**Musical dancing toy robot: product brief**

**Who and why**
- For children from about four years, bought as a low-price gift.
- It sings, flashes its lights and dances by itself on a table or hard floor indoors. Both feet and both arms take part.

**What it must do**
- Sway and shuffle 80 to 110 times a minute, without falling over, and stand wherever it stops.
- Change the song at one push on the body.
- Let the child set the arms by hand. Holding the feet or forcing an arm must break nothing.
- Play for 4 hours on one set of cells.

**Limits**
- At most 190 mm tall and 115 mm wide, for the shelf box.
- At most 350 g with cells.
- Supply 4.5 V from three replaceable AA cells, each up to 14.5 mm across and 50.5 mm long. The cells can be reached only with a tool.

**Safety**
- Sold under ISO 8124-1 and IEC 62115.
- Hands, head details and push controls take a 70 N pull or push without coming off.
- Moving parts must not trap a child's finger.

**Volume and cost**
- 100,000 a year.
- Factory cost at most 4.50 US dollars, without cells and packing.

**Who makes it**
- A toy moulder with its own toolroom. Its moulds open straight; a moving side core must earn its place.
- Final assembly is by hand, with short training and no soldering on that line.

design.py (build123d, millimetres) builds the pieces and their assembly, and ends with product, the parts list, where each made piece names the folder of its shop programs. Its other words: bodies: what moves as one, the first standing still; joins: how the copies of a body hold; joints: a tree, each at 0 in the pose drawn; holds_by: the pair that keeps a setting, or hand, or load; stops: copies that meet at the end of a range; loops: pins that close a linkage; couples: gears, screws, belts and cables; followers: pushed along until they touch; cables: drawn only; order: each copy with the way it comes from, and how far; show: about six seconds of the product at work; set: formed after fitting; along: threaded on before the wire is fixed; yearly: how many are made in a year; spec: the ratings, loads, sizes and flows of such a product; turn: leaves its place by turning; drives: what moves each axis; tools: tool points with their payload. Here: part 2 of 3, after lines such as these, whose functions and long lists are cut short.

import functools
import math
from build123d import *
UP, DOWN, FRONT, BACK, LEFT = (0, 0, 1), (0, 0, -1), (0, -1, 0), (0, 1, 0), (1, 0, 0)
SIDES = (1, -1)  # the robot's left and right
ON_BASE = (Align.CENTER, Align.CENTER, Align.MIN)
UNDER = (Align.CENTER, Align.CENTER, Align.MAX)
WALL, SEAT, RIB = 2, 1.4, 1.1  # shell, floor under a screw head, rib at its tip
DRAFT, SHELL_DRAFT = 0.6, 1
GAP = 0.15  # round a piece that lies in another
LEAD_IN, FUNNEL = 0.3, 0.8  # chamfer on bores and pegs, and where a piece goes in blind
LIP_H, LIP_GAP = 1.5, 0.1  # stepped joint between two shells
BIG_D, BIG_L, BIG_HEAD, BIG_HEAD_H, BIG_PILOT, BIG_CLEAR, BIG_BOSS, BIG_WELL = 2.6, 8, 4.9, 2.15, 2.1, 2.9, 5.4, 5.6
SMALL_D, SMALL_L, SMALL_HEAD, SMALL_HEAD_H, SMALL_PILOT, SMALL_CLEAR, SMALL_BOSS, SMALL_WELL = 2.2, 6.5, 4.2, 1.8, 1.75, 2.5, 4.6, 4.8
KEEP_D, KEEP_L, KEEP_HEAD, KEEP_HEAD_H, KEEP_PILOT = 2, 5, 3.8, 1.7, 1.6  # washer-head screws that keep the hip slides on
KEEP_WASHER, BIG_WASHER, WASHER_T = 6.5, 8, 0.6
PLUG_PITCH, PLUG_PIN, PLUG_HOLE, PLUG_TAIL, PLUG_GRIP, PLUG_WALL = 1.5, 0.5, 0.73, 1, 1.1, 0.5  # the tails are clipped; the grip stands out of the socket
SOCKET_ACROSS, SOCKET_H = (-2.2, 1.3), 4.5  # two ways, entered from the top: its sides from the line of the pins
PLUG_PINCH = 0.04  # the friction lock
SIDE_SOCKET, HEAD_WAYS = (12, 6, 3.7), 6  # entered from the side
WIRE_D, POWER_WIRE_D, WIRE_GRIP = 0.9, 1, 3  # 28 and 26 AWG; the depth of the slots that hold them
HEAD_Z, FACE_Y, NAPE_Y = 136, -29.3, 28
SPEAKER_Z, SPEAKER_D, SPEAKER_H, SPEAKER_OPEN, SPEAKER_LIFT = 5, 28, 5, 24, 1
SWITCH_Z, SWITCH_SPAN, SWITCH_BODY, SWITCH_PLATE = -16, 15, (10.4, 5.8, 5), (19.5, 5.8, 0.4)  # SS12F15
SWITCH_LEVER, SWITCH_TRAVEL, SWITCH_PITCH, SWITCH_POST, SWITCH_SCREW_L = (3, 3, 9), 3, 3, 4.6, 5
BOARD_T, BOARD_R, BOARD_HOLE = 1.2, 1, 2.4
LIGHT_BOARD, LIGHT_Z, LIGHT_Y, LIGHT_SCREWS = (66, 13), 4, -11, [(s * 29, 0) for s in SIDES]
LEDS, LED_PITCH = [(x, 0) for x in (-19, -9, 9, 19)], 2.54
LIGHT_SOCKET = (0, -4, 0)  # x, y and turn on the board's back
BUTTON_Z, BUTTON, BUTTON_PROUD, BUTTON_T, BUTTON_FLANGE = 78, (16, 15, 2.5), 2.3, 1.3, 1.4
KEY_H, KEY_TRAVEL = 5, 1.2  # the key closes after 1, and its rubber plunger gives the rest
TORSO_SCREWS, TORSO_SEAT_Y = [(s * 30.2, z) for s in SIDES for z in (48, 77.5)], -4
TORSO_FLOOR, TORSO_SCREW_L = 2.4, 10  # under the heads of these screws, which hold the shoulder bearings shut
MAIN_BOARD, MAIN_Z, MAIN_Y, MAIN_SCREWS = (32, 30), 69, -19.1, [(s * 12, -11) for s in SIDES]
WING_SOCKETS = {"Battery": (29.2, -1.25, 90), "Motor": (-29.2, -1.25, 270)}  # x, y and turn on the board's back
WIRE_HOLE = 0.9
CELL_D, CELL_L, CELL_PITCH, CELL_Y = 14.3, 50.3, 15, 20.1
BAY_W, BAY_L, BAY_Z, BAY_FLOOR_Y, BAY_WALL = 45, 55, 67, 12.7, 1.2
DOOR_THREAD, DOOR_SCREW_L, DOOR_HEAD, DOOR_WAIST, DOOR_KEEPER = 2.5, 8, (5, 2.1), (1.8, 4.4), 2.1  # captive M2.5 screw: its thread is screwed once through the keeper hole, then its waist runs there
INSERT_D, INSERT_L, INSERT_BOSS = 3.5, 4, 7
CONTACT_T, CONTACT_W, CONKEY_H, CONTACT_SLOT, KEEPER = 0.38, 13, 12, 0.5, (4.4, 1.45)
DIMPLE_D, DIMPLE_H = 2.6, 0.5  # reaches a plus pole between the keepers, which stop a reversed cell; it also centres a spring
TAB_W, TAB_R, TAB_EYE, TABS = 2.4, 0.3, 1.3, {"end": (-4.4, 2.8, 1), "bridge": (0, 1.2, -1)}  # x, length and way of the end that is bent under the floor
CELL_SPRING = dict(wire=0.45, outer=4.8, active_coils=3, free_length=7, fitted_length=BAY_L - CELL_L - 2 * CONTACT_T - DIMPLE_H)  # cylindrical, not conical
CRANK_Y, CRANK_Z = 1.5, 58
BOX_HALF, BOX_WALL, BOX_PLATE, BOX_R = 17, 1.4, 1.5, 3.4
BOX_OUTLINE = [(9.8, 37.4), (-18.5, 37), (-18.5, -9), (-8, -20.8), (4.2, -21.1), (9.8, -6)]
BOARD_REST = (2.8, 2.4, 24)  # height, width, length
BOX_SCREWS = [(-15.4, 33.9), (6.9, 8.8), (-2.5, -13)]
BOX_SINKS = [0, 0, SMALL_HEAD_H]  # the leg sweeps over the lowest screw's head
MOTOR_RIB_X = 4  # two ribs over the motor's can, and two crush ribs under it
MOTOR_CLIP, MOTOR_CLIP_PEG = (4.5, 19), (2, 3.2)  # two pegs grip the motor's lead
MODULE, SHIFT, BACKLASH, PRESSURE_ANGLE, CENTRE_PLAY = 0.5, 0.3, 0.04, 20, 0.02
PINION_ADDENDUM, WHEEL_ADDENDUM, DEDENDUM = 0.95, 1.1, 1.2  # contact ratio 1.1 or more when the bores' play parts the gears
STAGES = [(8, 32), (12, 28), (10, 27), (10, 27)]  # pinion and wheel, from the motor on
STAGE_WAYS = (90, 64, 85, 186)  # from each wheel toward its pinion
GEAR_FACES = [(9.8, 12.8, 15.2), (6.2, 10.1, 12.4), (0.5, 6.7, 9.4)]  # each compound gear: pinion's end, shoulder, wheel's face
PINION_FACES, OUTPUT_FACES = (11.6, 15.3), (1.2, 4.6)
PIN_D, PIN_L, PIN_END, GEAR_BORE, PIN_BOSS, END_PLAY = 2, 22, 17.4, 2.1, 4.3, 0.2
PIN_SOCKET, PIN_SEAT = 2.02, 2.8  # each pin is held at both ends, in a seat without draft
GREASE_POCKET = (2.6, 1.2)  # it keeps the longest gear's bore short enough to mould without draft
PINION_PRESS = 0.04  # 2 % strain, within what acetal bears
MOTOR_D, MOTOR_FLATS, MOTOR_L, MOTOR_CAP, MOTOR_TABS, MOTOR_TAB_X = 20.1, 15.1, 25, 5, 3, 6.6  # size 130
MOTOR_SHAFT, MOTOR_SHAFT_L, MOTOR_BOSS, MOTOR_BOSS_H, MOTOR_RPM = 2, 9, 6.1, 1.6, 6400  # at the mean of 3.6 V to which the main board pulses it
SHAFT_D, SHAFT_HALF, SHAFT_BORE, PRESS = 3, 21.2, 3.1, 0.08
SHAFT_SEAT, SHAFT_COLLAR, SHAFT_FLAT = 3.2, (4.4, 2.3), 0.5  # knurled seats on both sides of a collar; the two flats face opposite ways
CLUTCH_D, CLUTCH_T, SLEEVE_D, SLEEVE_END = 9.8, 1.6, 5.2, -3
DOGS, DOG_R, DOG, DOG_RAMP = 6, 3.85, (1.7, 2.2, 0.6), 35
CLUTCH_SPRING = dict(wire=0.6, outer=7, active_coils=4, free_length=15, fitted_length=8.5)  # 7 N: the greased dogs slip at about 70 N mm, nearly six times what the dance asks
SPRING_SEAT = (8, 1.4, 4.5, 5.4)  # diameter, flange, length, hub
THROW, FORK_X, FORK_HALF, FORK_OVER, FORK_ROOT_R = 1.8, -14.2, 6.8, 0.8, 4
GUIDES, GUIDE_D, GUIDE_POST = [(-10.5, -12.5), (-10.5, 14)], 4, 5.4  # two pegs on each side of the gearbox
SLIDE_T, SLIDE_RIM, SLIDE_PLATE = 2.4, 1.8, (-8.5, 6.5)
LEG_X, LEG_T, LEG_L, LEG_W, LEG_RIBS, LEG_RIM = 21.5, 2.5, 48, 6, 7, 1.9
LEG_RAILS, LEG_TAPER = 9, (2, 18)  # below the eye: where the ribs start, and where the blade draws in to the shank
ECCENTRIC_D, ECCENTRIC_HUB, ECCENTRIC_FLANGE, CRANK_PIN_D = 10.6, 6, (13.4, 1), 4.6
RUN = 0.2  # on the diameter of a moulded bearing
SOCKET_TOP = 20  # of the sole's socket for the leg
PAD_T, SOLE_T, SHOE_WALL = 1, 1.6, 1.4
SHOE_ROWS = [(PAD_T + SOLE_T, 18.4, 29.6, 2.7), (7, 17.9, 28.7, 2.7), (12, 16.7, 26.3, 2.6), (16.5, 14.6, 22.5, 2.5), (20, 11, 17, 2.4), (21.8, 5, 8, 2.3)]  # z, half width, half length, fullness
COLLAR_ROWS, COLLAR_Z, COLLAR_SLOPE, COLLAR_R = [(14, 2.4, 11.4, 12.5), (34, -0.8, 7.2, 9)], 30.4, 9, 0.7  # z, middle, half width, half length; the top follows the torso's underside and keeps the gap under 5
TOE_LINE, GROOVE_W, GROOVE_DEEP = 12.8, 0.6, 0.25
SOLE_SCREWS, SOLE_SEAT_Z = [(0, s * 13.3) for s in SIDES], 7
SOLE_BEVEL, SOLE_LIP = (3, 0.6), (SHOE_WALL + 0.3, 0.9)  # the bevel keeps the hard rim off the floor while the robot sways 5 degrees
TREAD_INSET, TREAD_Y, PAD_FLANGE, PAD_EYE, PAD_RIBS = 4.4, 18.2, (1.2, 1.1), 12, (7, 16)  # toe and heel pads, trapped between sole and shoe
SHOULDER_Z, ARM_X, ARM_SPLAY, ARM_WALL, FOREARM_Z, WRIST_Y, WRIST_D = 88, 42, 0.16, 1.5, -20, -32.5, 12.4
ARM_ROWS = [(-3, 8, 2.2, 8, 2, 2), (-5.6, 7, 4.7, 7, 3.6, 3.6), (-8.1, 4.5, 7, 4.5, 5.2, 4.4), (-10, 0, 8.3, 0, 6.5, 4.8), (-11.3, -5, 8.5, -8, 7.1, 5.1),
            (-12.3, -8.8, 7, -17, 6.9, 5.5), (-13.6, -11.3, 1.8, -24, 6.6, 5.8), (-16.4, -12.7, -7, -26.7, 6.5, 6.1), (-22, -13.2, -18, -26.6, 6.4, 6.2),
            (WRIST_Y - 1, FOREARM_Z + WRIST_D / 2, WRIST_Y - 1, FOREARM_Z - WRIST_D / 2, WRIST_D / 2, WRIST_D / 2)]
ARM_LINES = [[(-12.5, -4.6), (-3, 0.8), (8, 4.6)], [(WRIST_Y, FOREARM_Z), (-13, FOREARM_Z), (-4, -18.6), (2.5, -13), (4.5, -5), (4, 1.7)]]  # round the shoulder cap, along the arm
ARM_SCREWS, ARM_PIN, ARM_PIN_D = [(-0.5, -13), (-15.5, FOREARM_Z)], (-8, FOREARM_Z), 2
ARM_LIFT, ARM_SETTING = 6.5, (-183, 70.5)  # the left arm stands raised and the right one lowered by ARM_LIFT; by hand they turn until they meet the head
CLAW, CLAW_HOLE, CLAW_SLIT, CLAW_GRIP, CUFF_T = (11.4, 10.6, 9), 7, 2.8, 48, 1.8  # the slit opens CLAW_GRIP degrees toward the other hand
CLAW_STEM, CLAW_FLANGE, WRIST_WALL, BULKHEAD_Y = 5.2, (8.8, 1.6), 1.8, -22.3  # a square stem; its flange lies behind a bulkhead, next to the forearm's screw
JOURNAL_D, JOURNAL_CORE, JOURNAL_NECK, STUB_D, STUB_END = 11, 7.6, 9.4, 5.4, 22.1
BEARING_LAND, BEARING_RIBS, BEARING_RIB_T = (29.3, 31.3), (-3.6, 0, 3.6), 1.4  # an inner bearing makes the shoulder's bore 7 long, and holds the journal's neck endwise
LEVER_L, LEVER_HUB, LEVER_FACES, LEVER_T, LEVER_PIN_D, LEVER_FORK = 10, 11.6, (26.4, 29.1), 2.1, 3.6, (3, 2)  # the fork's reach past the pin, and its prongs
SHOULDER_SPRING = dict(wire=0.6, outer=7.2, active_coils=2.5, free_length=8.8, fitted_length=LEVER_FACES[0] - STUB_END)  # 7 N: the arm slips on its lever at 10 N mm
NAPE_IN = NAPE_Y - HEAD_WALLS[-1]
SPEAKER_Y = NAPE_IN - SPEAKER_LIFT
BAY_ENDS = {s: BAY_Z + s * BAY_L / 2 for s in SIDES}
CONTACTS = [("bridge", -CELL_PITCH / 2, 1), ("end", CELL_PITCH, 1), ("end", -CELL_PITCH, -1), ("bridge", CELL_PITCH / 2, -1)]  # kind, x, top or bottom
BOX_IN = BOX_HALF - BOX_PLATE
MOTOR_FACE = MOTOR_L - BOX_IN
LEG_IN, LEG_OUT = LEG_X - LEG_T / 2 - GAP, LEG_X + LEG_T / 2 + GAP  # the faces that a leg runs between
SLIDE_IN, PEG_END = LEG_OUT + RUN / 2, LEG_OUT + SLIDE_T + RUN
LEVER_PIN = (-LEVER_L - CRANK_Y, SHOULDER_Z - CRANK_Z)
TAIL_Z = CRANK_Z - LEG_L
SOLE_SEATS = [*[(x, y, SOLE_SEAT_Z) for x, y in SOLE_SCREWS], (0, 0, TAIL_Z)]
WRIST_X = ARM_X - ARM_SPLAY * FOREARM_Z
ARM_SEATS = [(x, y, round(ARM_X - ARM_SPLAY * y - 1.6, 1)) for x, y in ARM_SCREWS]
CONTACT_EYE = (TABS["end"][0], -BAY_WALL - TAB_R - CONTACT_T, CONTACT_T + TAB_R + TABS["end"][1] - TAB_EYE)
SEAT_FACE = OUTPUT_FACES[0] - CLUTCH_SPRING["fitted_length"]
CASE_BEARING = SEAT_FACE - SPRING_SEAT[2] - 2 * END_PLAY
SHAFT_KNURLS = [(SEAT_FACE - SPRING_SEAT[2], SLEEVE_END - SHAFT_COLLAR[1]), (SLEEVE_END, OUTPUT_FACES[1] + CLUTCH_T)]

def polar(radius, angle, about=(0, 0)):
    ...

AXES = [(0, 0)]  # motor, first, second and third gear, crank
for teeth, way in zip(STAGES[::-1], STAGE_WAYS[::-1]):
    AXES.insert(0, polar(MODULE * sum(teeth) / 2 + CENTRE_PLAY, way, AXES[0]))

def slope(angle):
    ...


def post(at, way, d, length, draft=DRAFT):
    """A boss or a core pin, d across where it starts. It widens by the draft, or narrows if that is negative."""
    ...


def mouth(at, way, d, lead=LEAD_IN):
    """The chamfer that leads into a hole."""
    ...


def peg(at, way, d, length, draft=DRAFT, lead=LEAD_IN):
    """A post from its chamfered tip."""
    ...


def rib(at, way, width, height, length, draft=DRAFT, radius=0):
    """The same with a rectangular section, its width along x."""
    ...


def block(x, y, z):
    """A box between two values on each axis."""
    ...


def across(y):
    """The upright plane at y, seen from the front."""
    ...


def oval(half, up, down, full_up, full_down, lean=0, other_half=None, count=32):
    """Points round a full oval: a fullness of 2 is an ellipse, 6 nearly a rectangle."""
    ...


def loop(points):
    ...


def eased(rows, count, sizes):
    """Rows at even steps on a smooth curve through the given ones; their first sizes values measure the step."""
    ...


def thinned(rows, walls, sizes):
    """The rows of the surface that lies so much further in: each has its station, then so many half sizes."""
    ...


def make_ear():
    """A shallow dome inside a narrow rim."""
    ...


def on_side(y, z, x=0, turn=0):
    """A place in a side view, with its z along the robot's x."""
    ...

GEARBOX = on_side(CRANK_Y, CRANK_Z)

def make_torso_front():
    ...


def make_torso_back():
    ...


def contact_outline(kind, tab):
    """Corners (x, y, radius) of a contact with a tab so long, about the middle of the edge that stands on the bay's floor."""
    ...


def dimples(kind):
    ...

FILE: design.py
def contact_plate(kind, tab):
    corners = contact_outline(kind, tab)
    with BuildPart() as plate:
        with BuildSketch() as outline:
            Polygon(*[c[:2] for c in corners], align=None)
            for x, y, radius in corners:
                if radius:
                    fillet(outline.vertices().sort_by_distance((x, y, 0))[0], radius)
        extrude(amount=CONTACT_T)
        for z, mode in ((CONTACT_T, Mode.ADD), (0, Mode.SUBTRACT)):
            with Locations(*[(x, y, z) for x, y in dimples(kind)]):
                Cone(DIMPLE_D / 2 + DIMPLE_H, DIMPLE_D / 2, DIMPLE_H, align=ON_BASE, mode=mode)
    return plate.part


def contact(kind):
    """As fitted: its tab has passed through the bay's floor and is bent over."""
    x, length, way = TABS[kind]
    bend_z, under = CONTACT_T / 2 + way * (CONTACT_T / 2 + TAB_R), -BAY_WALL - TAB_R - CONTACT_T / 2
    with BuildPart() as plate:
        add(contact_plate(kind, BAY_WALL))
        with BuildSketch(across(-BAY_WALL)), Locations((x, CONTACT_T / 2)):
            Rectangle(TAB_W, CONTACT_T)
        revolve(axis=Axis((0, -BAY_WALL, bend_z), (-way, 0, 0)), revolution_arc=90)
        with Locations((x, under, bend_z + way * length / 2)):
            Box(TAB_W, CONTACT_T, length)
        if kind == "end":
            with Locations(CONTACT_EYE):
                Cylinder(WIRE_HOLE / 2, 2 * CONTACT_T, rotation=(90, 0, 0), mode=Mode.SUBTRACT)
    return plate.part


def make_end_contact():
    return contact("end")


def make_bridge_contact():
    return contact("bridge")


def coil(wire, outer, fitted_length, **rest):
    with BuildPart() as spring:
        Cylinder(outer / 2, fitted_length, align=ON_BASE)
        Cylinder(outer / 2 - wire, fitted_length, align=ON_BASE, mode=Mode.SUBTRACT)
    return spring.part


def make_cell_spring():
    return coil(**CELL_SPRING)


def make_clutch_spring():
    return coil(**CLUTCH_SPRING)


def make_shoulder_spring():
    return coil(**SHOULDER_SPRING)


# ---------------------------------------------------------------- gearbox

def case_outline(z, inset):
    with BuildSketch(Plane.XY.offset(z)) as outline:
        Polygon(*BOX_OUTLINE, align=None)
        fillet(outline.vertices(), BOX_R)
        if inset:
            offset(amount=-inset)
    return outline.sketch.face()


def case_body(inset):
    """The case from its mouth to its floor, or what lies so far inside it."""
    with BuildPart() as body:
        mouth = BOX_IN if inset >= 0 else BOX_HALF
        extrude(case_outline(mouth, inset), mouth + (BOX_IN if inset > 0 else BOX_HALF), dir=DOWN, taper=DRAFT)
    return body.part


def motor_outline(z, grow):
    with BuildSketch(Plane.XY.offset(z)) as outline:
        Circle(MOTOR_D / 2 + grow)
        Rectangle(2 * MOTOR_D, MOTOR_FLATS + 2 * grow, mode=Mode.INTERSECT)
    return outline.sketch.face()


def guide_pegs(side):
    """The pegs that a hip slide rides on, on their stand-offs."""
    way = (0, 0, -side)
    with BuildPart() as pegs:
        add([post((*at, side * LEG_OUT), way, GUIDE_POST, LEG_OUT - BOX_HALF) for at in GUIDES])
        add([peg((*at, side * PEG_END), way, GUIDE_D, PEG_END - LEG_OUT, 0) for at in GUIDES])
    return pegs.part


def guide_corings(side):
    return [post((*at, side * (LEG_OUT - SEAT)), (0, 0, -side), GUIDE_POST - 2 * SEAT, LEG_OUT - SEAT - BOX_IN + 0.2) for at in GUIDES]


def guide_pilots(side):
    return [post((*at, side * PEG_END), (0, 0, -side), KEEP_PILOT, PEG_END - LEG_OUT + SEAT, -DRAFT) for at in GUIDES]


def case_corings():
    """Cored from outside, under the long bosses."""
    under_pins = [post((*at, PIN_END - PIN_L - SEAT), DOWN, PIN_D, BOX_HALF + PIN_END - PIN_L - SEAT + RUN) for at in AXES[1:4]]
    tops = [BOX_IN - sink - SMALL_L - 2 * SEAT for sink in BOX_SINKS]
    return under_pins + [post((*at, top), DOWN, 2.1, BOX_HALF + top + RUN) for at, top in zip(BOX_SCREWS, tops)]


def make_gear_case():
    mx, my = AXES[0]
    top = MOTOR_FACE - 2
    with BuildPart() as inside:
        add(rib((mx, my - MOTOR_FLATS / 2 - 0.5, top), DOWN, 30, 1.5, top + BOX_HALF))  # the shelf under the motor
        add(rib((mx, my, top), DOWN, 30, 1.5, top + BOX_HALF))
        add([rib((mx + s * MOTOR_RIB_X, my + MOTOR_FLATS / 2, top), DOWN, 1.5, 6, top + BOX_HALF) for s in SIDES])
        add([post((*at, faces[0] - END_PLAY), DOWN, PIN_BOSS, faces[0] + BOX_HALF) for at, faces in zip(AXES[1:], GEAR_FACES)])
        add([post((*at, BOX_IN - sink), DOWN, SMALL_BOSS, BOX_IN + BOX_HALF) for at, sink in zip(BOX_SCREWS, BOX_SINKS)])
        add(post((0, 0, CASE_BEARING), DOWN, SHAFT_BORE + 2 * SEAT, BOX_HALF + CASE_BEARING))
        extrude(motor_outline(-BOX_IN, GAP / 2).moved(Location(AXES[0])), 2 * BOX_IN, dir=UP, taper=-DRAFT, mode=Mode.SUBTRACT)
        add([peg((mx + s * MOTOR_RIB_X, my - (MOTOR_FLATS + RIB) / 2, top), DOWN, RIB, top + BOX_HALF, 0) for s in SIDES])  # without draft, they carry the motor level and set the first mesh
        add(case_body(BOX_WALL / 2), mode=Mode.INTERSECT)
    with BuildPart() as case:
        add(case_body(0))
        add(case_body(BOX_WALL), mode=Mode.SUBTRACT)
        add(inside.part)
        add(rib((MAIN_Y - CRANK_Y + GAP + BOARD_REST[0] / 2, BUTTON_Z - CRANK_Z, BOX_IN), DOWN, *BOARD_REST, -DRAFT))  # backs the main board behind the key
        add(guide_pegs(-1))
        wide, high = MOTOR_CLIP_PEG
        add([peg((MOTOR_CLIP[0] + s * (wide + POWER_WIRE_D) / 2, MOTOR_CLIP[1], -BOX_HALF - high), UP, wide, high, 0) for s in SIDES])
        add([*guide_corings(-1), *guide_pilots(-1), *case_corings()], mode=Mode.SUBTRACT)
        for at, faces in zip(AXES[1:], GEAR_FACES):
            add([post((*at, PIN_END - PIN_L), UP, PIN_SOCKET, PIN_SEAT, 0), post((*at, PIN_END - PIN_L + PIN_SEAT), UP, PIN_SOCKET, PIN_L),
                 mouth((*at, faces[0] - END_PLAY), DOWN, PIN_SOCKET, FUNNEL / 2)], mode=Mode.SUBTRACT)
        add([post((*at, BOX_IN - sink), DOWN, SMALL_PILOT, SMALL_L + SEAT, -DRAFT) for at, sink in zip(BOX_SCREWS, BOX_SINKS)], mode=Mode.SUBTRACT)
        add([post((0, 0, CASE_BEARING), DOWN, SHAFT_BORE, BOX_HALF + CASE_BEARING, 0), mouth((0, 0, CASE_BEARING), DOWN, SHAFT_BORE)], mode=Mode.SUBTRACT)
        with BuildSketch(Plane.XY.offset(-BOX_HALF)), Locations(AXES[0]):
            Circle(MOTOR_BOSS / 2 + 0.05)
            with GridLocations(2 * MOTOR_TAB_X, 0, 2, 1):
                RectangleRounded(2.4, 4, 0.5)  # for the motor's terminals
        extrude(amount=BOX_PLATE, mode=Mode.SUBTRACT)
    return case.part


def cover_well():
    return post((*BOX_SCREWS[-1], BOX_HALF - BOX_SINKS[-1]), UP, SMALL_WELL, BOX_SINKS[-1])


def cover_bores():
    """For the gear pins and the crankshaft, each with its funnel, and for the motor's shaft."""
    pins = [hole for at in AXES[1:4] for hole in (post((*at, BOX_IN), UP, PIN_SOCKET, PIN_END + END_PLAY - BOX_IN, 0), mouth((*at, BOX_IN), UP, PIN_SOCKET, FUNNEL / 2))]
    return [*pins, post((0, 0, BOX_IN - 2.5), UP, SHAFT_BORE, 2.5 + BOX_PLATE, 0), mouth((0, 0, BOX_IN - 2.5), UP, SHAFT_BORE, FUNNEL / 2), post((*AXES[0], BOX_IN), UP, MOTOR_SHAFT + 1, BOX_PLATE, 0)]


def make_gear_cover():
    mx, my = AXES[0]
    with BuildPart() as cover:
        extrude(case_outline(BOX_IN, 0), BOX_PLATE, dir=UP)
        with BuildSketch(Plane.XY.offset(BOX_IN)):  # a lip that enters the case
            add(case_outline(0, BOX_WALL + LIP_GAP))
            add(case_outline(0, BOX_WALL + LIP_GAP + 1), mode=Mode.SUBTRACT)
            with Locations(*BOX_SCREWS):
                Circle(SMALL_BOSS / 2 + 0.4, mode=Mode.SUBTRACT)
            with Locations(GUIDES[0]):
                Circle(GUIDE_POST / 2, mode=Mode.SUBTRACT)
        extrude(amount=-1.2)
        tip = cover.faces().filter_by(Plane.XY).group_by(Axis.Z)[0].edges()
        chamfer([edge for edge in tip if case_outline(BOX_IN - 1.2, BOX_WALL + LIP_GAP).outer_wire().distance_to(edge @ 0.5) < 0.01], LEAD_IN)
        add(post((*BOX_SCREWS[-1], BOX_IN - BOX_SINKS[-1]), UP, SMALL_WELL + 2 * RIB, BOX_SINKS[-1]))
        with BuildPart() as collar:  # bears on the motor's front, round its boss
            add(post((mx, my, MOTOR_FACE), UP, MOTOR_BOSS + 3, BOX_IN - MOTOR_FACE))
            add(post((mx, my, MOTOR_FACE), UP, MOTOR_BOSS + RUN, BOX_IN - MOTOR_FACE, -DRAFT), mode=Mode.SUBTRACT)
            add(rib((mx, my - 6.2, MOTOR_FACE), UP, 12, 10, BOX_IN - MOTOR_FACE, -DRAFT), mode=Mode.SUBTRACT)
        for k in (1, 2):  # thrust pegs over the second and third gear, beside the wheel that overlaps each
            add(post((*polar(3.4, STAGE_WAYS[k] + 180, AXES[k + 1]), GEAR_FACES[k][2] + END_PLAY), UP, 2.2, BOX_IN - GEAR_FACES[k][2] - END_PLAY))
        add(post((0, 0, BOX_IN - 2.5), UP, SHAFT_BORE + 2 * SEAT, 2.5))
        add([post((*at, PIN_END + END_PLAY + RIB), DOWN, PIN_BOSS, PIN_END + END_PLAY + RIB - BOX_HALF) for at in AXES[1:4]])
        add(guide_pegs(1))
        add([*guide_corings(1), *guide_pilots(1), cover_well(), *cover_bores()], mode=Mode.SUBTRACT)
        add([post((*at, BOX_IN - sink), UP, SMALL_CLEAR, BOX_PLATE, 0) for at, sink in zip(BOX_SCREWS, BOX_SINKS)], mode=Mode.SUBTRACT)
    return cover.part


def toothed(teeth, shift, z):
    """An involute spur gear's outline at height z, a tooth on +x."""
    pitch = MODULE * teeth / 2
    base, root, tip = pitch * math.cos(math.radians(PRESSURE_ANGLE)), pitch + MODULE * (shift - DEDENDUM), pitch + MODULE * (shift + (PINION_ADDENDUM if shift > 0 else WHEEL_ADDENDUM))

    def half(radius):
        """Half the angle that a tooth fills at that radius."""
        involute = lambda r: math.tan(a := math.acos(min(base / r, 1))) - a
        thick = MODULE * (math.pi / 2 + 2 * shift * slope(PRESSURE_ANGLE)) - BACKLASH
        return math.degrees(thick / (2 * pitch) + involute(pitch) - involute(radius))

    middle = 0.55 * max(base, root) + 0.45 * tip
    with BuildSketch(Plane.XY.offset(z)) as outline:
        with BuildLine():
            for k in range(teeth):
                turn = 360 * k / teeth
                for s in SIDES:
                    ThreePointArc(*[polar(r, turn + s * half(r)) for r in (root, middle, tip)])
                Line(polar(tip, turn - half(tip)), polar(tip, turn + half(tip)))
                Line(polar(root, turn + half(root)), polar(root, turn + 360 / teeth - half(root)))
        make_face()
    return outline.sketch.face()


def make_pinion():
    with BuildPart() as pinion:
        extrude(toothed(STAGES[0][0], SHIFT, PINION_FACES[0]), PINION_FACES[1] - PINION_FACES[0], dir=UP)
        Cylinder((MOTOR_SHAFT - PINION_PRESS) / 2, 2 * BOX_HALF, mode=Mode.SUBTRACT)
        add(mouth((0, 0, PINION_FACES[0]), UP, MOTOR_SHAFT - PINION_PRESS, LEAD_IN / 2), mode=Mode.SUBTRACT)
    return pinion.part


def compound_gear(k):
    """The wheel of stage k with the pinion of the next."""
    end, shoulder, face = GEAR_FACES[k]
    with BuildPart() as gear:
        extrude(toothed(STAGES[k][1], -SHIFT, shoulder), face - shoulder, dir=UP)
        extrude(toothed(STAGES[k + 1][0], SHIFT, end), shoulder - end, dir=UP)
        with BuildSketch(Plane.XY.offset(face)):  # the web is thinner than hub and rim
            Circle(MODULE * STAGES[k][1] / 2 - 2)
            Circle(4, mode=Mode.SUBTRACT)
        extrude(amount=-0.8, mode=Mode.SUBTRACT)
        Cylinder(GEAR_BORE / 2, 2 * BOX_HALF, mode=Mode.SUBTRACT)
        add(mouth((0, 0, end), UP, GEAR_BORE), mode=Mode.SUBTRACT)
    return gear.part


def make_first_gear():
    return compound_gear(0)


def make_second_gear():
    return compound_gear(1)


def make_third_gear():
    with BuildPart() as gear:
        add(compound_gear(2))
        add(post((0, 0, GEAR_FACES[2][2]), DOWN, *GREASE_POCKET, -5 * DRAFT), mode=Mode.SUBTRACT)
    return gear.part


def clutch_dogs(grow):
    dog = rib((DOG_R, 0, OUTPUT_FACES[1]), DOWN, DOG[0] + 2 * grow, DOG[1] + 2 * grow, DOG[2] + grow, -DOG_RAMP)
    return [dog.rotate(Axis.Z, 360 * k / DOGS) for k in range(DOGS)]


def make_output_gear():
    with BuildPart() as gear:
        extrude(toothed(STAGES[3][1], -SHIFT, OUTPUT_FACES[0]), OUTPUT_FACES[1] - OUTPUT_FACES[0], dir=UP)
        Cylinder((SLEEVE_D + RUN) / 2, 2 * BOX_HALF, mode=Mode.SUBTRACT)
        add(clutch_dogs(0.03), mode=Mode.SUBTRACT)
    return gear.part


def make_clutch_hub():
    with BuildPart() as hub:
        add(post((0, 0, OUTPUT_FACES[1]), UP, CLUTCH_D, CLUTCH_T, 0))
        add(peg((0, 0, SLEEVE_END), UP, SLEEVE_D - 0.15, OUTPUT_FACES[1] - SLEEVE_END, lead=LEAD_IN / 2))
        add(clutch_dogs(0))
        Cylinder((SHAFT_SEAT - PRESS) / 2, 2 * BOX_HALF, mode=Mode.SUBTRACT)
        add(mouth((0, 0, SLEEVE_END), UP, SHAFT_SEAT - PRESS), mode=Mode.SUBTRACT)
    return hub.part


def make_spring_seat():
    """Pressed up to the shaft's collar, it sets the spring's length."""
    wide, flange, length, hub = SPRING_SEAT
    top = SLEEVE_END - SHAFT_COLLAR[1]
    with BuildPart() as seat:
        add(post((0, 0, SEAT_FACE), DOWN, wide, flange, 0))
        add(peg((0, 0, top), DOWN, hub, top - SEAT_FACE + length, 0))
        Cylinder((SHAFT_SEAT - PRESS) / 2, 2 * BOX_HALF, mode=Mode.SUBTRACT)
        add(mouth((0, 0, top), DOWN, SHAFT_SEAT - PRESS), mode=Mode.SUBTRACT)
    return seat.part


def shaft_profile():
    """Radius and height, from end to end."""
    r, seat, collar = SHAFT_D / 2, SHAFT_SEAT / 2, SHAFT_COLLAR[0] / 2
    (low, under), (over, high) = SHAFT_KNURLS
    return [(0, -SHAFT_HALF), (r - LEAD_IN, -SHAFT_HALF), (r, LEAD_IN - SHAFT_HALF), (r, low), (seat, low + LEAD_IN), (seat, under), (collar, under),
            (collar, over), (seat, over), (seat, high - LEAD_IN), (r, high), (r, SHAFT_HALF - LEAD_IN), (r - LEAD_IN, SHAFT_HALF), (0, SHAFT_HALF)]


def make_crankshaft():
    """Clutch hub and spring seat stop on its collar; the flats set the eccentrics half a turn apart."""
    with BuildPart() as shaft:
        with BuildSketch(Plane.XZ):
            Polygon(*shaft_profile(), align=None)
        revolve(axis=Axis.Z)
        add([block((s * SHAFT_FLAT, s * SHAFT_D), (-SHAFT_D, SHAFT_D), (s * BOX_HALF, s * (SHAFT_HALF + 1))) for s in SIDES], mode=Mode.SUBTRACT)
    return shaft.part


def make_eccentric():
    """Pressed on until the shaft's end meets the floor of its bore, which sets the crank's end play."""
    start, flange = BOX_HALF + END_PLAY, LEG_IN - ECCENTRIC_FLANGE[1]
    with BuildPart() as bore:
        add([post((0, 0, start), UP, SHAFT_D - PRESS, SHAFT_HALF - start, 0), mouth((0, 0, start), UP, SHAFT_D - PRESS)])
        with BuildSketch(Plane.XZ):
            Polygon((SHAFT_FLAT + LEAD_IN, start), (SHAFT_D, start), (SHAFT_D, SHAFT_HALF), (SHAFT_FLAT, SHAFT_HALF), (SHAFT_FLAT, start + LEAD_IN), align=None)
        extrude(amount=SHAFT_D, both=True, mode=Mode.SUBTRACT)
    with BuildPart() as eccentric:
        add(post((0, 0, start), UP, ECCENTRIC_HUB, flange - start, 0))
        add(post((THROW, 0, flange), UP, *ECCENTRIC_FLANGE, 0))
        add(peg((THROW, 0, LEG_OUT), DOWN, ECCENTRIC_D, LEG_OUT - LEG_IN, 0))
        add(peg((THROW, 0, PEG_END), DOWN, CRANK_PIN_D, PEG_END - LEG_OUT, 0))
        add(bore.part, mode=Mode.SUBTRACT)
        add(post((THROW, 0, PEG_END), DOWN, KEEP_PILOT, KEEP_L + 0.5, -DRAFT), mode=Mode.SUBTRACT)
        add([post((*polar(3.1, turn, (THROW, 0)), LEG_OUT - SEAT), DOWN, 2.1, LEG_OUT) for turn in (-60, 0, 60)], mode=Mode.SUBTRACT)  # coring
    return eccentric.part


# ---------------------------------------------------------------- legs and shoes

def leg_pilot():
    return post((0, -LEG_L, 0), BACK, BIG_PILOT, BIG_L - SEAT + 1, -DRAFT)


def make_leg():
    """About its eye: x to the back, y up, z across. The fork points forward, and two ribs on each face run down to the tail."""
    half, tip = ECCENTRIC_D / 2 + LEG_RIM, FORK_X - THROW - FORK_OVER
    with BuildPart() as leg:
        with BuildSketch() as blade:
            Polygon((0, 0), (0, -LEG_L), (LEG_W / 2, -LEG_L), (LEG_W / 2, -LEG_TAPER[1]), (half - 0.1, -LEG_TAPER[0]), (half - 0.1, 0), align=None)
            mirror(about=Plane.YZ)
            Circle(half)
            RectangleRounded(-tip, 2 * FORK_HALF, LEG_RIM, align=(Align.MAX, Align.CENTER))
            fillet(blade.vertices().sort_by_distance((-half, -FORK_HALF, 0))[0], FORK_ROOT_R)
            Circle((ECCENTRIC_D + RUN) / 2, mode=Mode.SUBTRACT)
            with Locations((FORK_X - THROW, 0)):
                SlotCenterToCenter(4 * THROW + 2 * FORK_OVER, CRANK_PIN_D + RUN, mode=Mode.SUBTRACT)
        extrude(amount=LEG_T / 2, dir=UP)
        add(mouth((0, 0, LEG_T / 2), DOWN, ECCENTRIC_D + RUN), mode=Mode.SUBTRACT)
        with BuildSketch(Plane.XY.offset(LEG_T / 2)), Locations((0, -(LEG_L + LEG_RAILS) / 2)), GridLocations(LEG_W - LEG_RIM, 0, 2, 1):
            Rectangle(LEG_RIM, LEG_L - LEG_RAILS)
        extrude(amount=(LEG_RIBS - LEG_T) / 2, taper=SHELL_DRAFT)
        add(rib((0, BIG_L / 2 + 0.5 - LEG_L, LEG_T / 2), UP, LEG_W - LEG_RIM, BIG_L + 1, SEAT, -SHELL_DRAFT))  # round the foot's screw
        mirror(about=Plane.XY)
        add(leg_pilot(), mode=Mode.SUBTRACT)
    return leg.part


def make_hip_slide_left():
    """About the crank's axis, at mid-stroke. The crank pin lifts it, its peg keeps the leg upright, and its pin rocks the shoulder lever."""
    (x, low), (_, high) = GUIDES
    stroke, outer = 2 * THROW + 2 * LEAD_IN, SLIDE_IN + SLIDE_T
    back = stroke / 2 + (CRANK_PIN_D + RUN) / 2 + SLIDE_RIM
    with BuildPart() as slide:
        with BuildSketch(Plane.XY.offset(SLIDE_IN)):
            with Locations((x, (low + high) / 2)):
                SlotCenterToCenter(high - low + stroke, GUIDE_D + RUN + 2 * SLIDE_RIM, rotation=90)
            with Locations(((x + back) / 2, sum(SLIDE_PLATE) / 2)):
                RectangleRounded(back - x, SLIDE_PLATE[1] - SLIDE_PLATE[0], SLIDE_RIM)
            SlotCenterPoint(((x + LEVER_PIN[0]) / 2, (high + LEVER_PIN[1]) / 2), LEVER_PIN, LEVER_PIN_D + SLIDE_RIM)
            with Locations((FORK_X, 0)):
                Circle((CRANK_PIN_D + SLIDE_RIM) / 2)
            with Locations(*GUIDES):
                SlotCenterToCenter(stroke, GUIDE_D + RUN, rotation=90, mode=Mode.SUBTRACT)
            SlotCenterToCenter(stroke, CRANK_PIN_D + RUN, mode=Mode.SUBTRACT)
        extrude(amount=SLIDE_T)
        add(peg((FORK_X, 0, LEG_IN + GAP), UP, CRANK_PIN_D, SLIDE_IN - LEG_IN - GAP, 0))
        add(peg((*LEVER_PIN, LEVER_FACES[0] + LEVER_T), DOWN, LEVER_PIN_D, LEVER_FACES[0] + LEVER_T - outer, 0))
        add(post((FORK_X, 0, outer), DOWN, 1.8, outer - LEG_IN - GAP - SEAT, -DRAFT), mode=Mode.SUBTRACT)  # coring
    return slide.part


def make_hip_slide_right():
    return mirrored(make_hip_slide_left())


def shoe_section(z, half, length, full, inset=0):
    return Face(Plane.XY.offset(z) * loop(oval(half - inset, length - inset, length - inset, full, full)))


@functools.cache
def shoe_dome(inset=0):
    rows = thinned(SHOE_ROWS, [inset] * len(SHOE_ROWS), 2)
    rows[0][0] = SHOE_ROWS[0][0] - inset / 4
    with BuildPart() as dome:
        loft([shoe_section(*row) for row in eased(rows, 14, 3)])
    return dome.part


@functools.cache
def shoe_collar(inset=0):
    """It rises toward the outside."""
    with BuildPart() as collar:
        loft([shoe_section(z, half, length, 3.5, inset).moved(Location((x, 0, -inset / 4))) for z, x, half, length in COLLAR_ROWS])
        split(bisect_by=Plane(origin=(0, 0, COLLAR_Z), z_dir=(-slope(COLLAR_SLOPE), 0, 1)).offset(-inset), keep=Keep.BOTTOM)
        if not inset:
            fillet(collar.faces().filter_by(GeomType.PLANE).sort_by(Axis.Z)[-1].edges(), COLLAR_R)
    return collar.part


def collar_opening():
    """Steadies the leg."""
    return rib((0, 0, COLLAR_Z + 3), DOWN, LEG_RIBS + RUN, LEG_W + RUN, 8)


def make_shoe():
    with BuildPart() as grooves:  # mark off the toe cap and the heel
        add([block((-20, 20), (s * TOE_LINE, s * (TOE_LINE + GROOVE_W)), (0, COLLAR_Z)) for s in SIDES])
        add(shoe_dome(GROOVE_DEEP), mode=Mode.SUBTRACT)
    with BuildPart() as inside:
        add([post((x, y, SOLE_SEAT_Z), UP, BIG_BOSS, 15) for x, y in SOLE_SCREWS])
        add([rib((s * PAD_RIBS[0], end * (PAD_RIBS[1] + 7), PAD_T + SOLE_T + PAD_FLANGE[1]), UP, RIB, 14, 18) for s in SIDES for end in SIDES])  # they hold the pads down
        add(shoe_dome(SHOE_WALL / 2), mode=Mode.INTERSECT)
    with BuildPart() as shoe:
        add(shoe_dome())
        add(grooves.part, mode=Mode.SUBTRACT)
        add(shoe_collar())
        add(shoe_dome(SHOE_WALL), mode=Mode.SUBTRACT)
        add(shoe_collar(SHOE_WALL), mode=Mode.SUBTRACT)
        add(inside.part)
        add(collar_opening(), mode=Mode.SUBTRACT)
        add([post((x, y, SOLE_SEAT_Z), UP, BIG_PILOT, 1.5 * BIG_L, -DRAFT) for x, y in SOLE_SCREWS], mode=Mode.SUBTRACT)
    return shoe.part


def sole_wells():
    return [post((x, y, z - SEAT), DOWN, BIG_WELL, z) for x, y, z in SOLE_SEATS]


def tread_outline(z, grow):
    """A pad's tread: the end of the sole, drawn in."""
    with BuildSketch(Plane.XY.offset(z)) as outline:
        add(shoe_section(0, *SHOE_ROWS[0][1:], TREAD_INSET - grow))
        with Locations((0, TREAD_Y - grow)):
            Rectangle(40, 20, align=(Align.CENTER, Align.MIN), mode=Mode.INTERSECT)
        fillet(outline.vertices().group_by(Axis.Y)[0], 0.8 + grow)
    return outline.sketch.face()


def make_sole():
    top = PAD_T + SOLE_T
    wide, high = SOLE_BEVEL
    with BuildPart() as sole:
        loft([shoe_section(z, *SHOE_ROWS[0][1:], inset) for z, inset in ((PAD_T, wide), (PAD_T + high, 0), (top, 0))], ruled=True)
        with BuildSketch(Plane.XY.offset(top)):  # a lip that enters the shoe
            add(shoe_section(0, *SHOE_ROWS[0][1:], SOLE_LIP[0]))
            add(shoe_section(0, *SHOE_ROWS[0][1:], SOLE_LIP[0] + RIB), mode=Mode.SUBTRACT)
        extrude(amount=SOLE_LIP[1])
        add([post((x, y, SOLE_SEAT_Z), DOWN, BIG_WELL + 2 * RIB, SOLE_SEAT_Z - top) for x, y in SOLE_SCREWS])
        add(rib((0, 0, SOCKET_TOP), DOWN, LEG_RIBS + 2 * SOLE_T, LEG_W + 2 * SOLE_T, SOCKET_TOP - top, radius=2))  # the leg's socket
        add(rib((0, 0, TAIL_Z), UP, LEG_RIBS + LIP_GAP, LEG_W + LIP_GAP, SOCKET_TOP - TAIL_Z), mode=Mode.SUBTRACT)
        add(rib((0, 0, SOCKET_TOP - FUNNEL), UP, LEG_RIBS + RUN, LEG_W + RUN, FUNNEL, 30), mode=Mode.SUBTRACT)
        add([*sole_wells(), *[post(seat, DOWN, BIG_CLEAR, SEAT, 0) for seat in SOLE_SEATS]], mode=Mode.SUBTRACT)
        for turn in (0, 180):
            extrude(tread_outline(top, GAP / 2).rotate(Axis.Z, turn), SOLE_T, dir=DOWN, mode=Mode.SUBTRACT)
    return sole.part


def make_grip_pad():
    """Laid into the sole from inside. Its flange is clamped under the shoe's ribs, and its eye lies round the screw's well."""
    top = PAD_T + SOLE_T
    with BuildPart() as pad:
        extrude(tread_outline(0, 0), top, dir=UP)
        with BuildSketch(Plane.XY.offset(top)):
            add(tread_outline(0, PAD_FLANGE[0]))
            with Locations(SOLE_SCREWS[0]):
                Circle(PAD_EYE / 2)
                Circle(BIG_WELL / 2 + RIB + GAP, mode=Mode.SUBTRACT)
        extrude(amount=PAD_FLANGE[1])
    return pad.part


# ---------------------------------------------------------------- arms: x to the back, y up, z outward

def arm_joint_z(y):
    """The halves meet on a plane that splays out toward the elbow."""
    return ARM_X - ARM_SPLAY * y


ARM_JOINT = Plane(origin=(0, 0, ARM_X), x_dir=LEFT, z_dir=(0, ARM_SPLAY, 1))

@functools.cache
def arm_body(inset=0):
    rows = []
    for k, (fx, fy, bx, by, outside, inside) in enumerate(ARM_ROWS):
        crown = (1, 0.8, 0.5, 0.15)[k] if k < 4 else 0  # how far the skin faces up here
        thin, drop = inset * math.sqrt(1 - crown ** 2), inset * crown
        along = Vector(bx - fx, by - fy).normalized() * thin
        rows.append((fx + along.X, fy + along.Y - drop, bx - along.X, by - along.Y - drop, outside - thin, inside - thin))
    sections = []
    for fx, fy, bx, by, outside, inside in eased(rows, 26, 4):
        middle, half = Vector(fx + bx, fy + by) / 2, Vector(bx - fx, by - fy) / 2
        spots = [(middle + half * p.Y, p.X) for p in oval(outside, 1, 1, 2.2, 2.2, other_half=inside, count=16)]
        points = [Vector(at.X, at.Y, arm_joint_z(at.Y) + out) for at, out in spots]
        sections.append(Face(loop((points[2:] + points[:2])[::-1])))
    with BuildPart() as arm:
        loft(sections)
        end = WRIST_Y + WRIST_WALL * inset / ARM_WALL * (inset > GROOVE_DEEP) - 0.3 * (inset == GROOVE_DEEP)
        with BuildSketch(Plane.XZ):  # the wrist's end, with draft both ways
            Polygon((end, WRIST_X), (end + 10 * slope(SHELL_DRAFT), WRIST_X + 10), (end - 5, WRIST_X + 10), (end - 5, WRIST_X - 10), (end + 10 * slope(SHELL_DRAFT), WRIST_X - 10), align=None)
        extrude(amount=-2 * FOREARM_Z, mode=Mode.SUBTRACT)
    return arm.part


def wrist_hole():
    """Square, for the claw's stem, through the wrist's end and the bulkhead."""
    half = (CLAW_STEM + GAP) / 2
    return block((WRIST_Y - 1, BULKHEAD_Y + 1), (FOREARM_Z - half, FOREARM_Z + half), (WRIST_X - half, WRIST_X + half))


@functools.cache
def arm_shell():
    with BuildPart() as shell:
        add(arm_body())
        add(arm_body(ARM_WALL), mode=Mode.SUBTRACT)
    return shell.part


def bulkhead(way):
    return rib((BULKHEAD_Y, FOREARM_Z, WRIST_X - 2 * way[2]), way, ARM_WALL - 0.1, WRIST_D + 2, 10)


def shoulder_web(way):
    """Across the arm at the journal: it carries a sideways pull on the claw into the shell."""
    return rib((0, 0, ARM_X - 2 * way[2]), way, 2 * JOURNAL_D, SEAT, 10)


def arm_wells():
    return [post((x, y, z - SEAT), DOWN, SMALL_WELL, 4) for x, y, z in ARM_SEATS]


def make_outer_arm_left():
    with BuildPart() as grooves:
        for points in ARM_LINES:
            with BuildSketch(Plane.XY.offset(ARM_X)):
                with BuildLine() as line:
                    Spline(*points)
                trace(line.line, GROOVE_W)
            extrude(amount=12)
        add(arm_body(GROOVE_DEEP), mode=Mode.SUBTRACT)
    with BuildPart() as inside:
        add([bulkhead(UP), shoulder_web(UP)])
        split(bisect_by=ARM_JOINT)
        add([post(seat, UP, SMALL_BOSS, 12) for seat in ARM_SEATS])
        add(post((*ARM_PIN, WRIST_X), UP, ARM_PIN_D + 2 * RIB, 8))
        add(peg((0, 0, ARM_X - 2.5), UP, JOURNAL_CORE, 10))  # enters the journal
        add(post((0, 0, ARM_X - 2.5), UP, JOURNAL_CORE - 2 * RIB - RUN, 10, -DRAFT), mode=Mode.SUBTRACT)
        add(arm_body(ARM_WALL / 2), mode=Mode.INTERSECT)
    with BuildPart() as arm:
        add(arm_shell())
        split(bisect_by=ARM_JOINT)
        add(grooves.part, mode=Mode.SUBTRACT)
        add(inside.part)
        add(wrist_hole(), mode=Mode.SUBTRACT)
        add([post(seat, UP, SMALL_PILOT, SMALL_L - SEAT + 1, -DRAFT) for seat in ARM_SEATS], mode=Mode.SUBTRACT)
        add([post((*ARM_PIN, WRIST_X), UP, ARM_PIN_D + GAP, 4, 0), mouth((*ARM_PIN, WRIST_X), UP, ARM_PIN_D + GAP)], mode=Mode.SUBTRACT)
    return arm.part


def journal_coring():
    start = BEARING_LAND[1] + GAP + SEAT
    return post((0, 0, start), UP, JOURNAL_CORE, ARM_X + 1 - start)


def make_inner_arm_left():
    step = BEARING_LAND[1] + GAP
    with BuildPart() as inside:
        add([bulkhead(DOWN), shoulder_web(DOWN)])
        add(post((0, 0, ARM_X + 1), DOWN, JOURNAL_D - 0.4, 8))  # the journal runs on to the joint of the halves
        add(rib((ARM_SCREWS[0][0], ARM_SCREWS[0][1] / 2, ARM_X + 2), DOWN, RIB, -ARM_SCREWS[0][1] - SMALL_BOSS - 1, 9))
        split(bisect_by=ARM_JOINT, keep=Keep.BOTTOM)
        add([post(seat, DOWN, SMALL_WELL + 2 * RIB, 6) for seat in ARM_SEATS])
        add(post((*ARM_PIN, WRIST_X), DOWN, ARM_PIN_D + 1.4, 8))
        add(arm_body(ARM_WALL / 2), mode=Mode.INTERSECT)
    with BuildPart() as journal:
        add(peg((0, 0, STUB_END), UP, STUB_D - 0.15, LEVER_FACES[1] - STUB_END))
        add(post((0, 0, LEVER_FACES[1]), UP, JOURNAL_NECK, step - LEVER_FACES[1]))
        add(post((0, 0, step), UP, JOURNAL_D, ARM_X - 1.5 - step))
        add(arm_body(ARM_WALL / 2), mode=Mode.SUBTRACT)
    with BuildPart() as arm:
        add(arm_shell())
        split(bisect_by=ARM_JOINT, keep=Keep.BOTTOM)
        add([inside.part, journal.part])
        add(peg((*ARM_PIN, WRIST_X + 2.8), DOWN, ARM_PIN_D, 2.8, 0))
        add([*arm_wells(), journal_coring(), wrist_hole()], mode=Mode.SUBTRACT)
        add([post(seat, DOWN, SMALL_CLEAR, SEAT, 0) for seat in ARM_SEATS], mode=Mode.SUBTRACT)
        add(post((0, 0, STUB_END), UP, BIG_PILOT, step + SEAT - STUB_END, -DRAFT), mode=Mode.SUBTRACT)
    return arm.part


def mirrored(piece):
    with BuildPart() as other:
        mirror(piece, about=Plane.XY)
    return other.part


def make_outer_arm_right():
    return mirrored(make_outer_arm_left())


def make_inner_arm_right():
    return mirrored(make_inner_arm_left())


def make_claw():
    """About the middle of the wrist's end, as the left hand; turned over, it is the right."""
    wide, length, high = CLAW
    middle = -CUFF_T - length / 2 + RUN
    behind = BULKHEAD_Y + ARM_WALL / 2 + GAP - WRIST_Y
    with BuildPart() as claw:
        for way in (UP, DOWN):
            add(rib((0, middle, 0), way, wide, length, high / 2, -SHELL_DRAFT, 1))
        fillet([*claw.edges().group_by(Axis.Z)[0], *claw.edges().group_by(Axis.Z)[-1]], 0.6)
        with BuildSketch():  # the cuff, with the block's whole back sunk into it
            Polygon((0, -0.1), (0, -0.1 - CUFF_T), (WRIST_D / 2 - 0.6, -CUFF_T), (WRIST_D / 2, 0.9 - CUFF_T), (WRIST_D / 2, -0.25), align=None)
        revolve(axis=Axis.Y)
        for way in (UP, DOWN):
            with Locations(Location((0, middle - 0.1, 0), (0, 0, -CLAW_GRIP))):
                add(post((0, 0, 0), way, CLAW_HOLE, high / 2, SHELL_DRAFT), mode=Mode.SUBTRACT)
                add(rib((0, -length / 2, 0), way, CLAW_SLIT, length, high / 2, SHELL_DRAFT), mode=Mode.SUBTRACT)
                add(rib((0, -wide / 2 - 2, 0), way, wide, 4, high / 2, SHELL_DRAFT), mode=Mode.SUBTRACT)  # blunts the finger tips
        for way in (UP, DOWN):  # the stem, cored from both sides
            add(rib((0, (behind - 0.5) / 2, 0), way, CLAW_STEM, behind + 1.5, CLAW_STEM / 2, -DRAFT))
            add(rib((0, behind / 2, way[2] * SEAT / 2), way, CLAW_STEM - 2 * SEAT, behind - 1, CLAW_STEM / 2), mode=Mode.SUBTRACT)
        with BuildSketch():  # the flange
            Polygon((0, behind), (CLAW_FLANGE[0] / 2, behind + 0.05), (CLAW_FLANGE[0] / 2, behind + CLAW_FLANGE[1] - 0.05), (0, behind + CLAW_FLANGE[1]), align=None)
        revolve(axis=Axis.Y)
    return claw.part


def make_shoulder_lever():
    """Its fork opens to the front, and drops over the hip slide's pin as the arm is laid in."""
    inner, outer = LEVER_FACES
    reach, prong = LEVER_FORK
    tip, half = -LEVER_L - reach, (LEVER_PIN_D + RUN) / 2
    with BuildPart() as lever:
        with BuildSketch(Plane.XY.offset(inner)):
            RectangleRounded(-tip, 2 * (half + prong), 0.5, align=(Align.MAX, Align.CENTER))
            with Locations((tip, 0)):
                SlotCenterToCenter(2 * (reach + LEAD_IN), 2 * half, mode=Mode.SUBTRACT)
            Polygon((tip, -half - FUNNEL), (tip + 2 * FUNNEL, -half), (tip + 2 * FUNNEL, half), (tip, half + FUNNEL), align=None, mode=Mode.SUBTRACT)
        extrude(amount=LEVER_T)
        add(post((0, 0, inner), UP, LEVER_HUB, outer - inner, -DRAFT))
        add([post((0, 0, inner), UP, STUB_D + RUN, outer - inner, 0), mouth((0, 0, outer), DOWN, STUB_D + RUN)], mode=Mode.SUBTRACT)
    return lever.part


# ---------------------------------------------------------------- bought parts

def tapping_screw(d, length, head, high, washer=0):
    with BuildPart() as screw:
        with BuildSketch(Plane.XZ):
            Polygon((0, -length), (0.09 * d, -length), (d / 2, 0.8 * d - length), (d / 2, 0), (head / 2, 0), (head / 2, 0.55 * high), (head / 3, high), (0, high), align=None)
        revolve(axis=Axis.Z)
        if washer:
            Cylinder(washer / 2, WASHER_T, align=ON_BASE)
        with Locations((0, 0, high)):
            for turn in (0, 90):
                Box(0.55 * head, 0.13 * head, high / 2, rotation=(0, 0, turn), align=UNDER, mode=Mode.SUBTRACT)
    return screw.part


def make_shell_screw():
    return tapping_screw(BIG_D, BIG_L, BIG_HEAD, BIG_HEAD_H)


def make_torso_screw():
    return tapping_screw(BIG_D, TORSO_SCREW_L, BIG_HEAD, BIG_HEAD_H)


def make_small_screw():
    return tapping_screw(SMALL_D, SMALL_L, SMALL_HEAD, SMALL_HEAD_H)


def make_switch_screw():
    return tapping_screw(SMALL_D, SWITCH_SCREW_L, SMALL_HEAD, SMALL_HEAD_H)


def make_keeper_screw():
    return tapping_screw(KEEP_D, KEEP_L, KEEP_HEAD, KEEP_HEAD_H, KEEP_WASHER)


def make_shoulder_screw():
    return tapping_screw(BIG_D, BIG_L, BIG_HEAD, BIG_HEAD_H, BIG_WASHER)


def make_door_screw():
    """The same cross recess, on a waisted machine screw."""
    waist, length = DOOR_WAIST
    with BuildPart() as screw:
        add(tapping_screw(waist, DOOR_SCREW_L, *DOOR_HEAD))
        add(peg((0, 0, -DOOR_SCREW_L), UP, DOOR_THREAD, DOOR_SCREW_L - length, 0))
    return screw.part


def make_door_insert():
    with BuildPart() as insert:
        Cylinder(INSERT_D / 2, INSERT_L, align=UNDER)
        Cylinder(DOOR_THREAD / 2, INSERT_L, align=UNDER, mode=Mode.SUBTRACT)
    return insert.part


def plug_nose(ways, across, length, pinch=0):
    """What enters the socket, with the rib that keys it; z points out of the socket's mouth."""
    half = (ways + 1) * PLUG_PITCH / 2 - PLUG_WALL + pinch / 2
    with BuildPart() as nose:
        add(block((-half, half), (across[0] + PLUG_WALL, across[1] - PLUG_WALL), (-length, 0)))
        add(block((-PLUG_WALL, PLUG_WALL), (across[0], across[0] + PLUG_WALL), (-length, 0)))
    return nose.part


def plug(ways, across):
    half = (ways + 1) * PLUG_PITCH / 2
    with BuildPart() as housing:
        add(plug_nose(ways, across, SOCKET_H - 1, PLUG_PINCH))
        add(block((-half, half), across, (0, PLUG_GRIP)))
        with Locations((0, 0, PLUG_GRIP)), GridLocations(PLUG_PITCH, 0, ways, 1):
            Box(POWER_WIRE_D + 0.1, POWER_WIRE_D + 0.1, PLUG_GRIP, align=UNDER, mode=Mode.SUBTRACT)
    return housing.part


def make_socket():
    """About the middle of its mouth."""
    with BuildPart() as socket:
        add(block((-1.5 * PLUG_PITCH, 1.5 * PLUG_PITCH), SOCKET_ACROSS, (-SOCKET_H, 0)))
        add(plug_nose(2, SOCKET_ACROSS, SOCKET_H - 1), mode=Mode.SUBTRACT)
        add([post((s * PLUG_PITCH / 2, 0, -SOCKET_H), DOWN, PLUG_PIN, BOARD_T + PLUG_TAIL, 0) for s in SIDES])
    return socket.part


def make_plug():
    return plug(2, SOCKET_ACROSS)


def make_head_socket():
    """About the middle of its mouth; it lies on its +y side."""
    wide, deep, high = SIDE_SOCKET
    with BuildPart() as socket:
        Box(wide, high, deep, align=UNDER)
        add(plug_nose(HEAD_WAYS, (-high / 2, high / 2), SOCKET_H - 1), mode=Mode.SUBTRACT)
    return socket.part


def make_head_plug():
    return plug(HEAD_WAYS, (-SIDE_SOCKET[2] / 2, SIDE_SOCKET[2] / 2))


def make_gear_pin():
    with BuildPart() as pin:
        Cylinder(PIN_D / 2, PIN_L, align=ON_BASE)
        chamfer(pin.edges().filter_by(GeomType.CIRCLE), 0.2)
    return pin.part


def make_cell():
    with BuildPart() as cell:
        Cylinder(CELL_D / 2, CELL_L - 1.2, align=ON_BASE)
        chamfer(cell.edges().filter_by(GeomType.CIRCLE), 0.4)
        Cylinder(2.55, CELL_L, align=ON_BASE)
    return cell.part


def make_motor():
    with BuildPart() as motor:
        extrude(motor_outline(0, 0), MOTOR_L - MOTOR_CAP, dir=DOWN)
        fillet(motor.faces().sort_by(Axis.Z)[-1].edges(), 0.9)
        extrude(motor_outline(MOTOR_CAP - MOTOR_L, -0.5), MOTOR_CAP, dir=DOWN)  # end cap
        Cylinder(MOTOR_BOSS / 2, MOTOR_BOSS_H, align=ON_BASE)
        Cylinder(MOTOR_SHAFT / 2 + 0.02, 2 * MOTOR_BOSS_H + 2, mode=Mode.SUBTRACT)
        with Locations((0, 0, -MOTOR_L)):
            Cylinder(MOTOR_BOSS / 2, MOTOR_TABS / 2, align=UNDER)  # rear bearing
            with GridLocations(2 * MOTOR_TAB_X, 0, 2, 1):
                Box(0.4, 2, MOTOR_TABS, align=UNDER)
    return motor.part


def make_motor_shaft():
    with BuildPart() as shaft:
        with Locations((0, 0, MOTOR_SHAFT_L)):
            Cylinder(MOTOR_SHAFT / 2, MOTOR_SHAFT_L + MOTOR_BOSS_H + 0.9, align=UNDER)
        chamfer(shaft.edges().group_by(Axis.Z)[-1], 0.2)
    return shaft.part


def make_speaker_basket():
    with BuildPart() as basket:
        with BuildSketch(Plane.XZ):
            Polygon((0, -2.6), (11, -2.6), (11.2, -0.6), (SPEAKER_D / 2, -0.6), (SPEAKER_D / 2, -1.1), (11.7, -1.1), (11.4, -3.1), (6.75, -3.1), (6.75, -SPEAKER_H), (0, -SPEAKER_H), align=None)
        revolve(axis=Axis.Z)
        with PolarLocations(8.9, 6):
            Cylinder(1.1, 2 * SPEAKER_H, mode=Mode.SUBTRACT)
        with Locations((0, -8.9, -3.1)):
            Box(5.2, 3.6, 0.8, align=UNDER)  # terminals
    return basket.part


def make_speaker_cone():
    with BuildPart() as cone:
        with BuildSketch(Plane.XZ):
            Polygon((0, -0.8), (4.9, -1.75), (9.2, -0.35), (SPEAKER_OPEN / 2, -0.35), (SPEAKER_OPEN / 2, 0), (SPEAKER_D / 2, 0), (SPEAKER_D / 2, -0.6), (9.2, -0.6), (4.9, -2), (0, -1.05), align=None)
        revolve(axis=Axis.Z)
    return cone.part


def make_switch_body():
    with BuildPart() as body:
        Box(*SWITCH_PLATE, align=UNDER)
        Box(*SWITCH_BODY, align=UNDER)
        Box(SWITCH_LEVER[0] + SWITCH_TRAVEL, SWITCH_LEVER[1] + RUN, 2, align=UNDER, mode=Mode.SUBTRACT)
        with GridLocations(SWITCH_SPAN, 0, 2, 1):
            Cylinder(SMALL_CLEAR / 2, 2, mode=Mode.SUBTRACT)
        with Locations((0, 0, -SWITCH_BODY[2])), GridLocations(SWITCH_PITCH, 0, 3, 1):
            Box(0.4, 1.6, 3, align=UNDER)
    return body.part


def make_switch_lever():
    with BuildPart() as lever:
        with Locations((0, 0, SWITCH_LEVER[2])):
            Box(*SWITCH_LEVER[:2], SWITCH_LEVER[2] + 1.95, align=UNDER)
    return lever.part


def make_key_body():
    with BuildPart() as body:
        Box(6.1, 6, 3.5, align=ON_BASE)
        with Locations((0, 0, KEY_H)):
            Cylinder(1.85, KEY_H - 3 + KEY_TRAVEL, align=UNDER, mode=Mode.SUBTRACT)
        with GridLocations(5.8, 4, 2, 2):
            Box(1.2, 0.7, 0.3, align=ON_BASE)
    return body.part


def make_key_plunger():
    with BuildPart() as plunger:
        with Locations((0, 0, KEY_H)):
            Cylinder(1.75, KEY_H - 3, align=UNDER)
    return plunger.part


def make_led():
    with BuildPart() as led:
        Cylinder(2.5, 8.6, align=ON_BASE)
        fillet(led.edges().group_by(Axis.Z)[-1], 2.4)
        Cylinder(2.9, 1, align=ON_BASE)
        with GridLocations(LED_PITCH, 0, 2, 1):
            Box(0.5, 0.5, 4, align=UNDER)
    return led.part


# ---------------------------------------------------------------- where the pieces stand

def facing(way, x, y, z):
    return Location(Plane(origin=(x, y, z), x_dir=LEFT, z_dir=way))


def outward(side):
    """Turns a piece of the left side over for the right."""
    return Location((0, 0, 0), (90 - 90 * side, 0, 0))


def on_board_back(y, z, socket):
    """The mouth of a two-way socket on a board whose middle stands at that height."""
    return Location(Plane(origin=(socket[0], y + SOCKET_H, z + socket[1]), x_dir=(polar(1, socket[2])[0], 0, polar(1, socket[2])[1]), z_dir=BACK))


HEAD = Location((0, 0, HEAD_Z))
EYES = {s: (CRANK_Y + s * THROW, CRANK_Z) for s in SIDES}  # the eccentrics stand level, half a turn apart
ARMS = {s: on_side(0, SHOULDER_Z, 0, -s * ARM_LIFT) for s in SIDES}
CLAWS = {s: Location((s * WRIST_X, 0, SHOULDER_Z), (-s * ARM_LIFT, 0, 0)) * Location((0, WRIST_Y, FOREARM_Z), (0, 90 - 90 * s, 0)) for s in SIDES}
FEET = {s: Location((s * LEG_X, EYES[s][0], 0), (0, 0, 90 - 90 * s)) for s in SIDES}
MESHED = [0]  # how each shaft is turned for its teeth to mesh, from the motor on
for (pinion_teeth, wheel_teeth), way in zip(STAGES[::-1], STAGE_WAYS[::-1]):
    MESHED.insert(0, way + 180 + (180 + (way - MESHED[0]) * wheel_teeth) / pinion_teeth)
SHAFTS = [GEARBOX * Location((*at, 0), (0, 0, turn)) for at, turn in zip(AXES, MESHED)]
MOTOR = GEARBOX * Location((*AXES[0], MOTOR_FACE))
SWITCH_Y = NAPE_IN - SWITCH_POST
SPEAKER = facing(BACK, 0, SPEAKER_Y, HEAD_Z + SPEAKER_Z) * Rot(0, 0, 180)
KEY = facing(FRONT, 0, MAIN_Y - BOARD_T, BUTTON_Z)
SOCKETS = {**{use: on_board_back(MAIN_Y, MAIN_Z, socket) for use, socket in WING_SOCKETS.items()}, "Light": on_board_back(LIGHT_Y, HEAD_Z + LIGHT_Z, LIGHT_SOCKET),
           "Head": Location(Plane(origin=(0, MAIN_Y - BOARD_T - SIDE_SOCKET[2] / 2, MAIN_Z - MAIN_BOARD[1] / 2), x_dir=(-1, 0, 0), z_dir=DOWN))}
CONTACT_PLACES = {(kind, s): Location((x, BAY_FLOOR_Y, BAY_ENDS[s]), (0, 90 + 90 * s, 0)) for kind, x, s in CONTACTS}

if __name__ == "__main__":
    shell_screw, small_screw, keeper_screw, shoulder_screw = make_shell_screw(), make_small_screw(), make_keeper_screw(), make_shoulder_screw()
    ear, led, cell, cell_spring, gear_pin = make_ear(), make_led(), make_cell(), make_cell_spring(), make_gear_pin()
    end_contact, bridge_contact, eccentric, switch_screw = make_end_contact(), make_bridge_contact(), make_eccentric(), make_switch_screw()
    leg, shoe, sole, grip_pad = make_leg(), make_shoe(), make_sole(), make_grip_pad()
    socket, two_way_plug, torso_screw = make_socket(), make_plug(), make_torso_screw()
    shoulder_lever, shoulder_spring, claw = make_shoulder_lever(), make_shoulder_spring(), make_claw()
    assembly = Compound(children=[
        Location() * make_torso_front(),  # Torso front-1
        Location() * make_torso_back(),  # Torso back-1
        *[facing(BACK, x, TORSO_SEAT_Y + TORSO_FLOOR, z) * torso_screw for x, z in TORSO_SCREWS],  # Torso screw
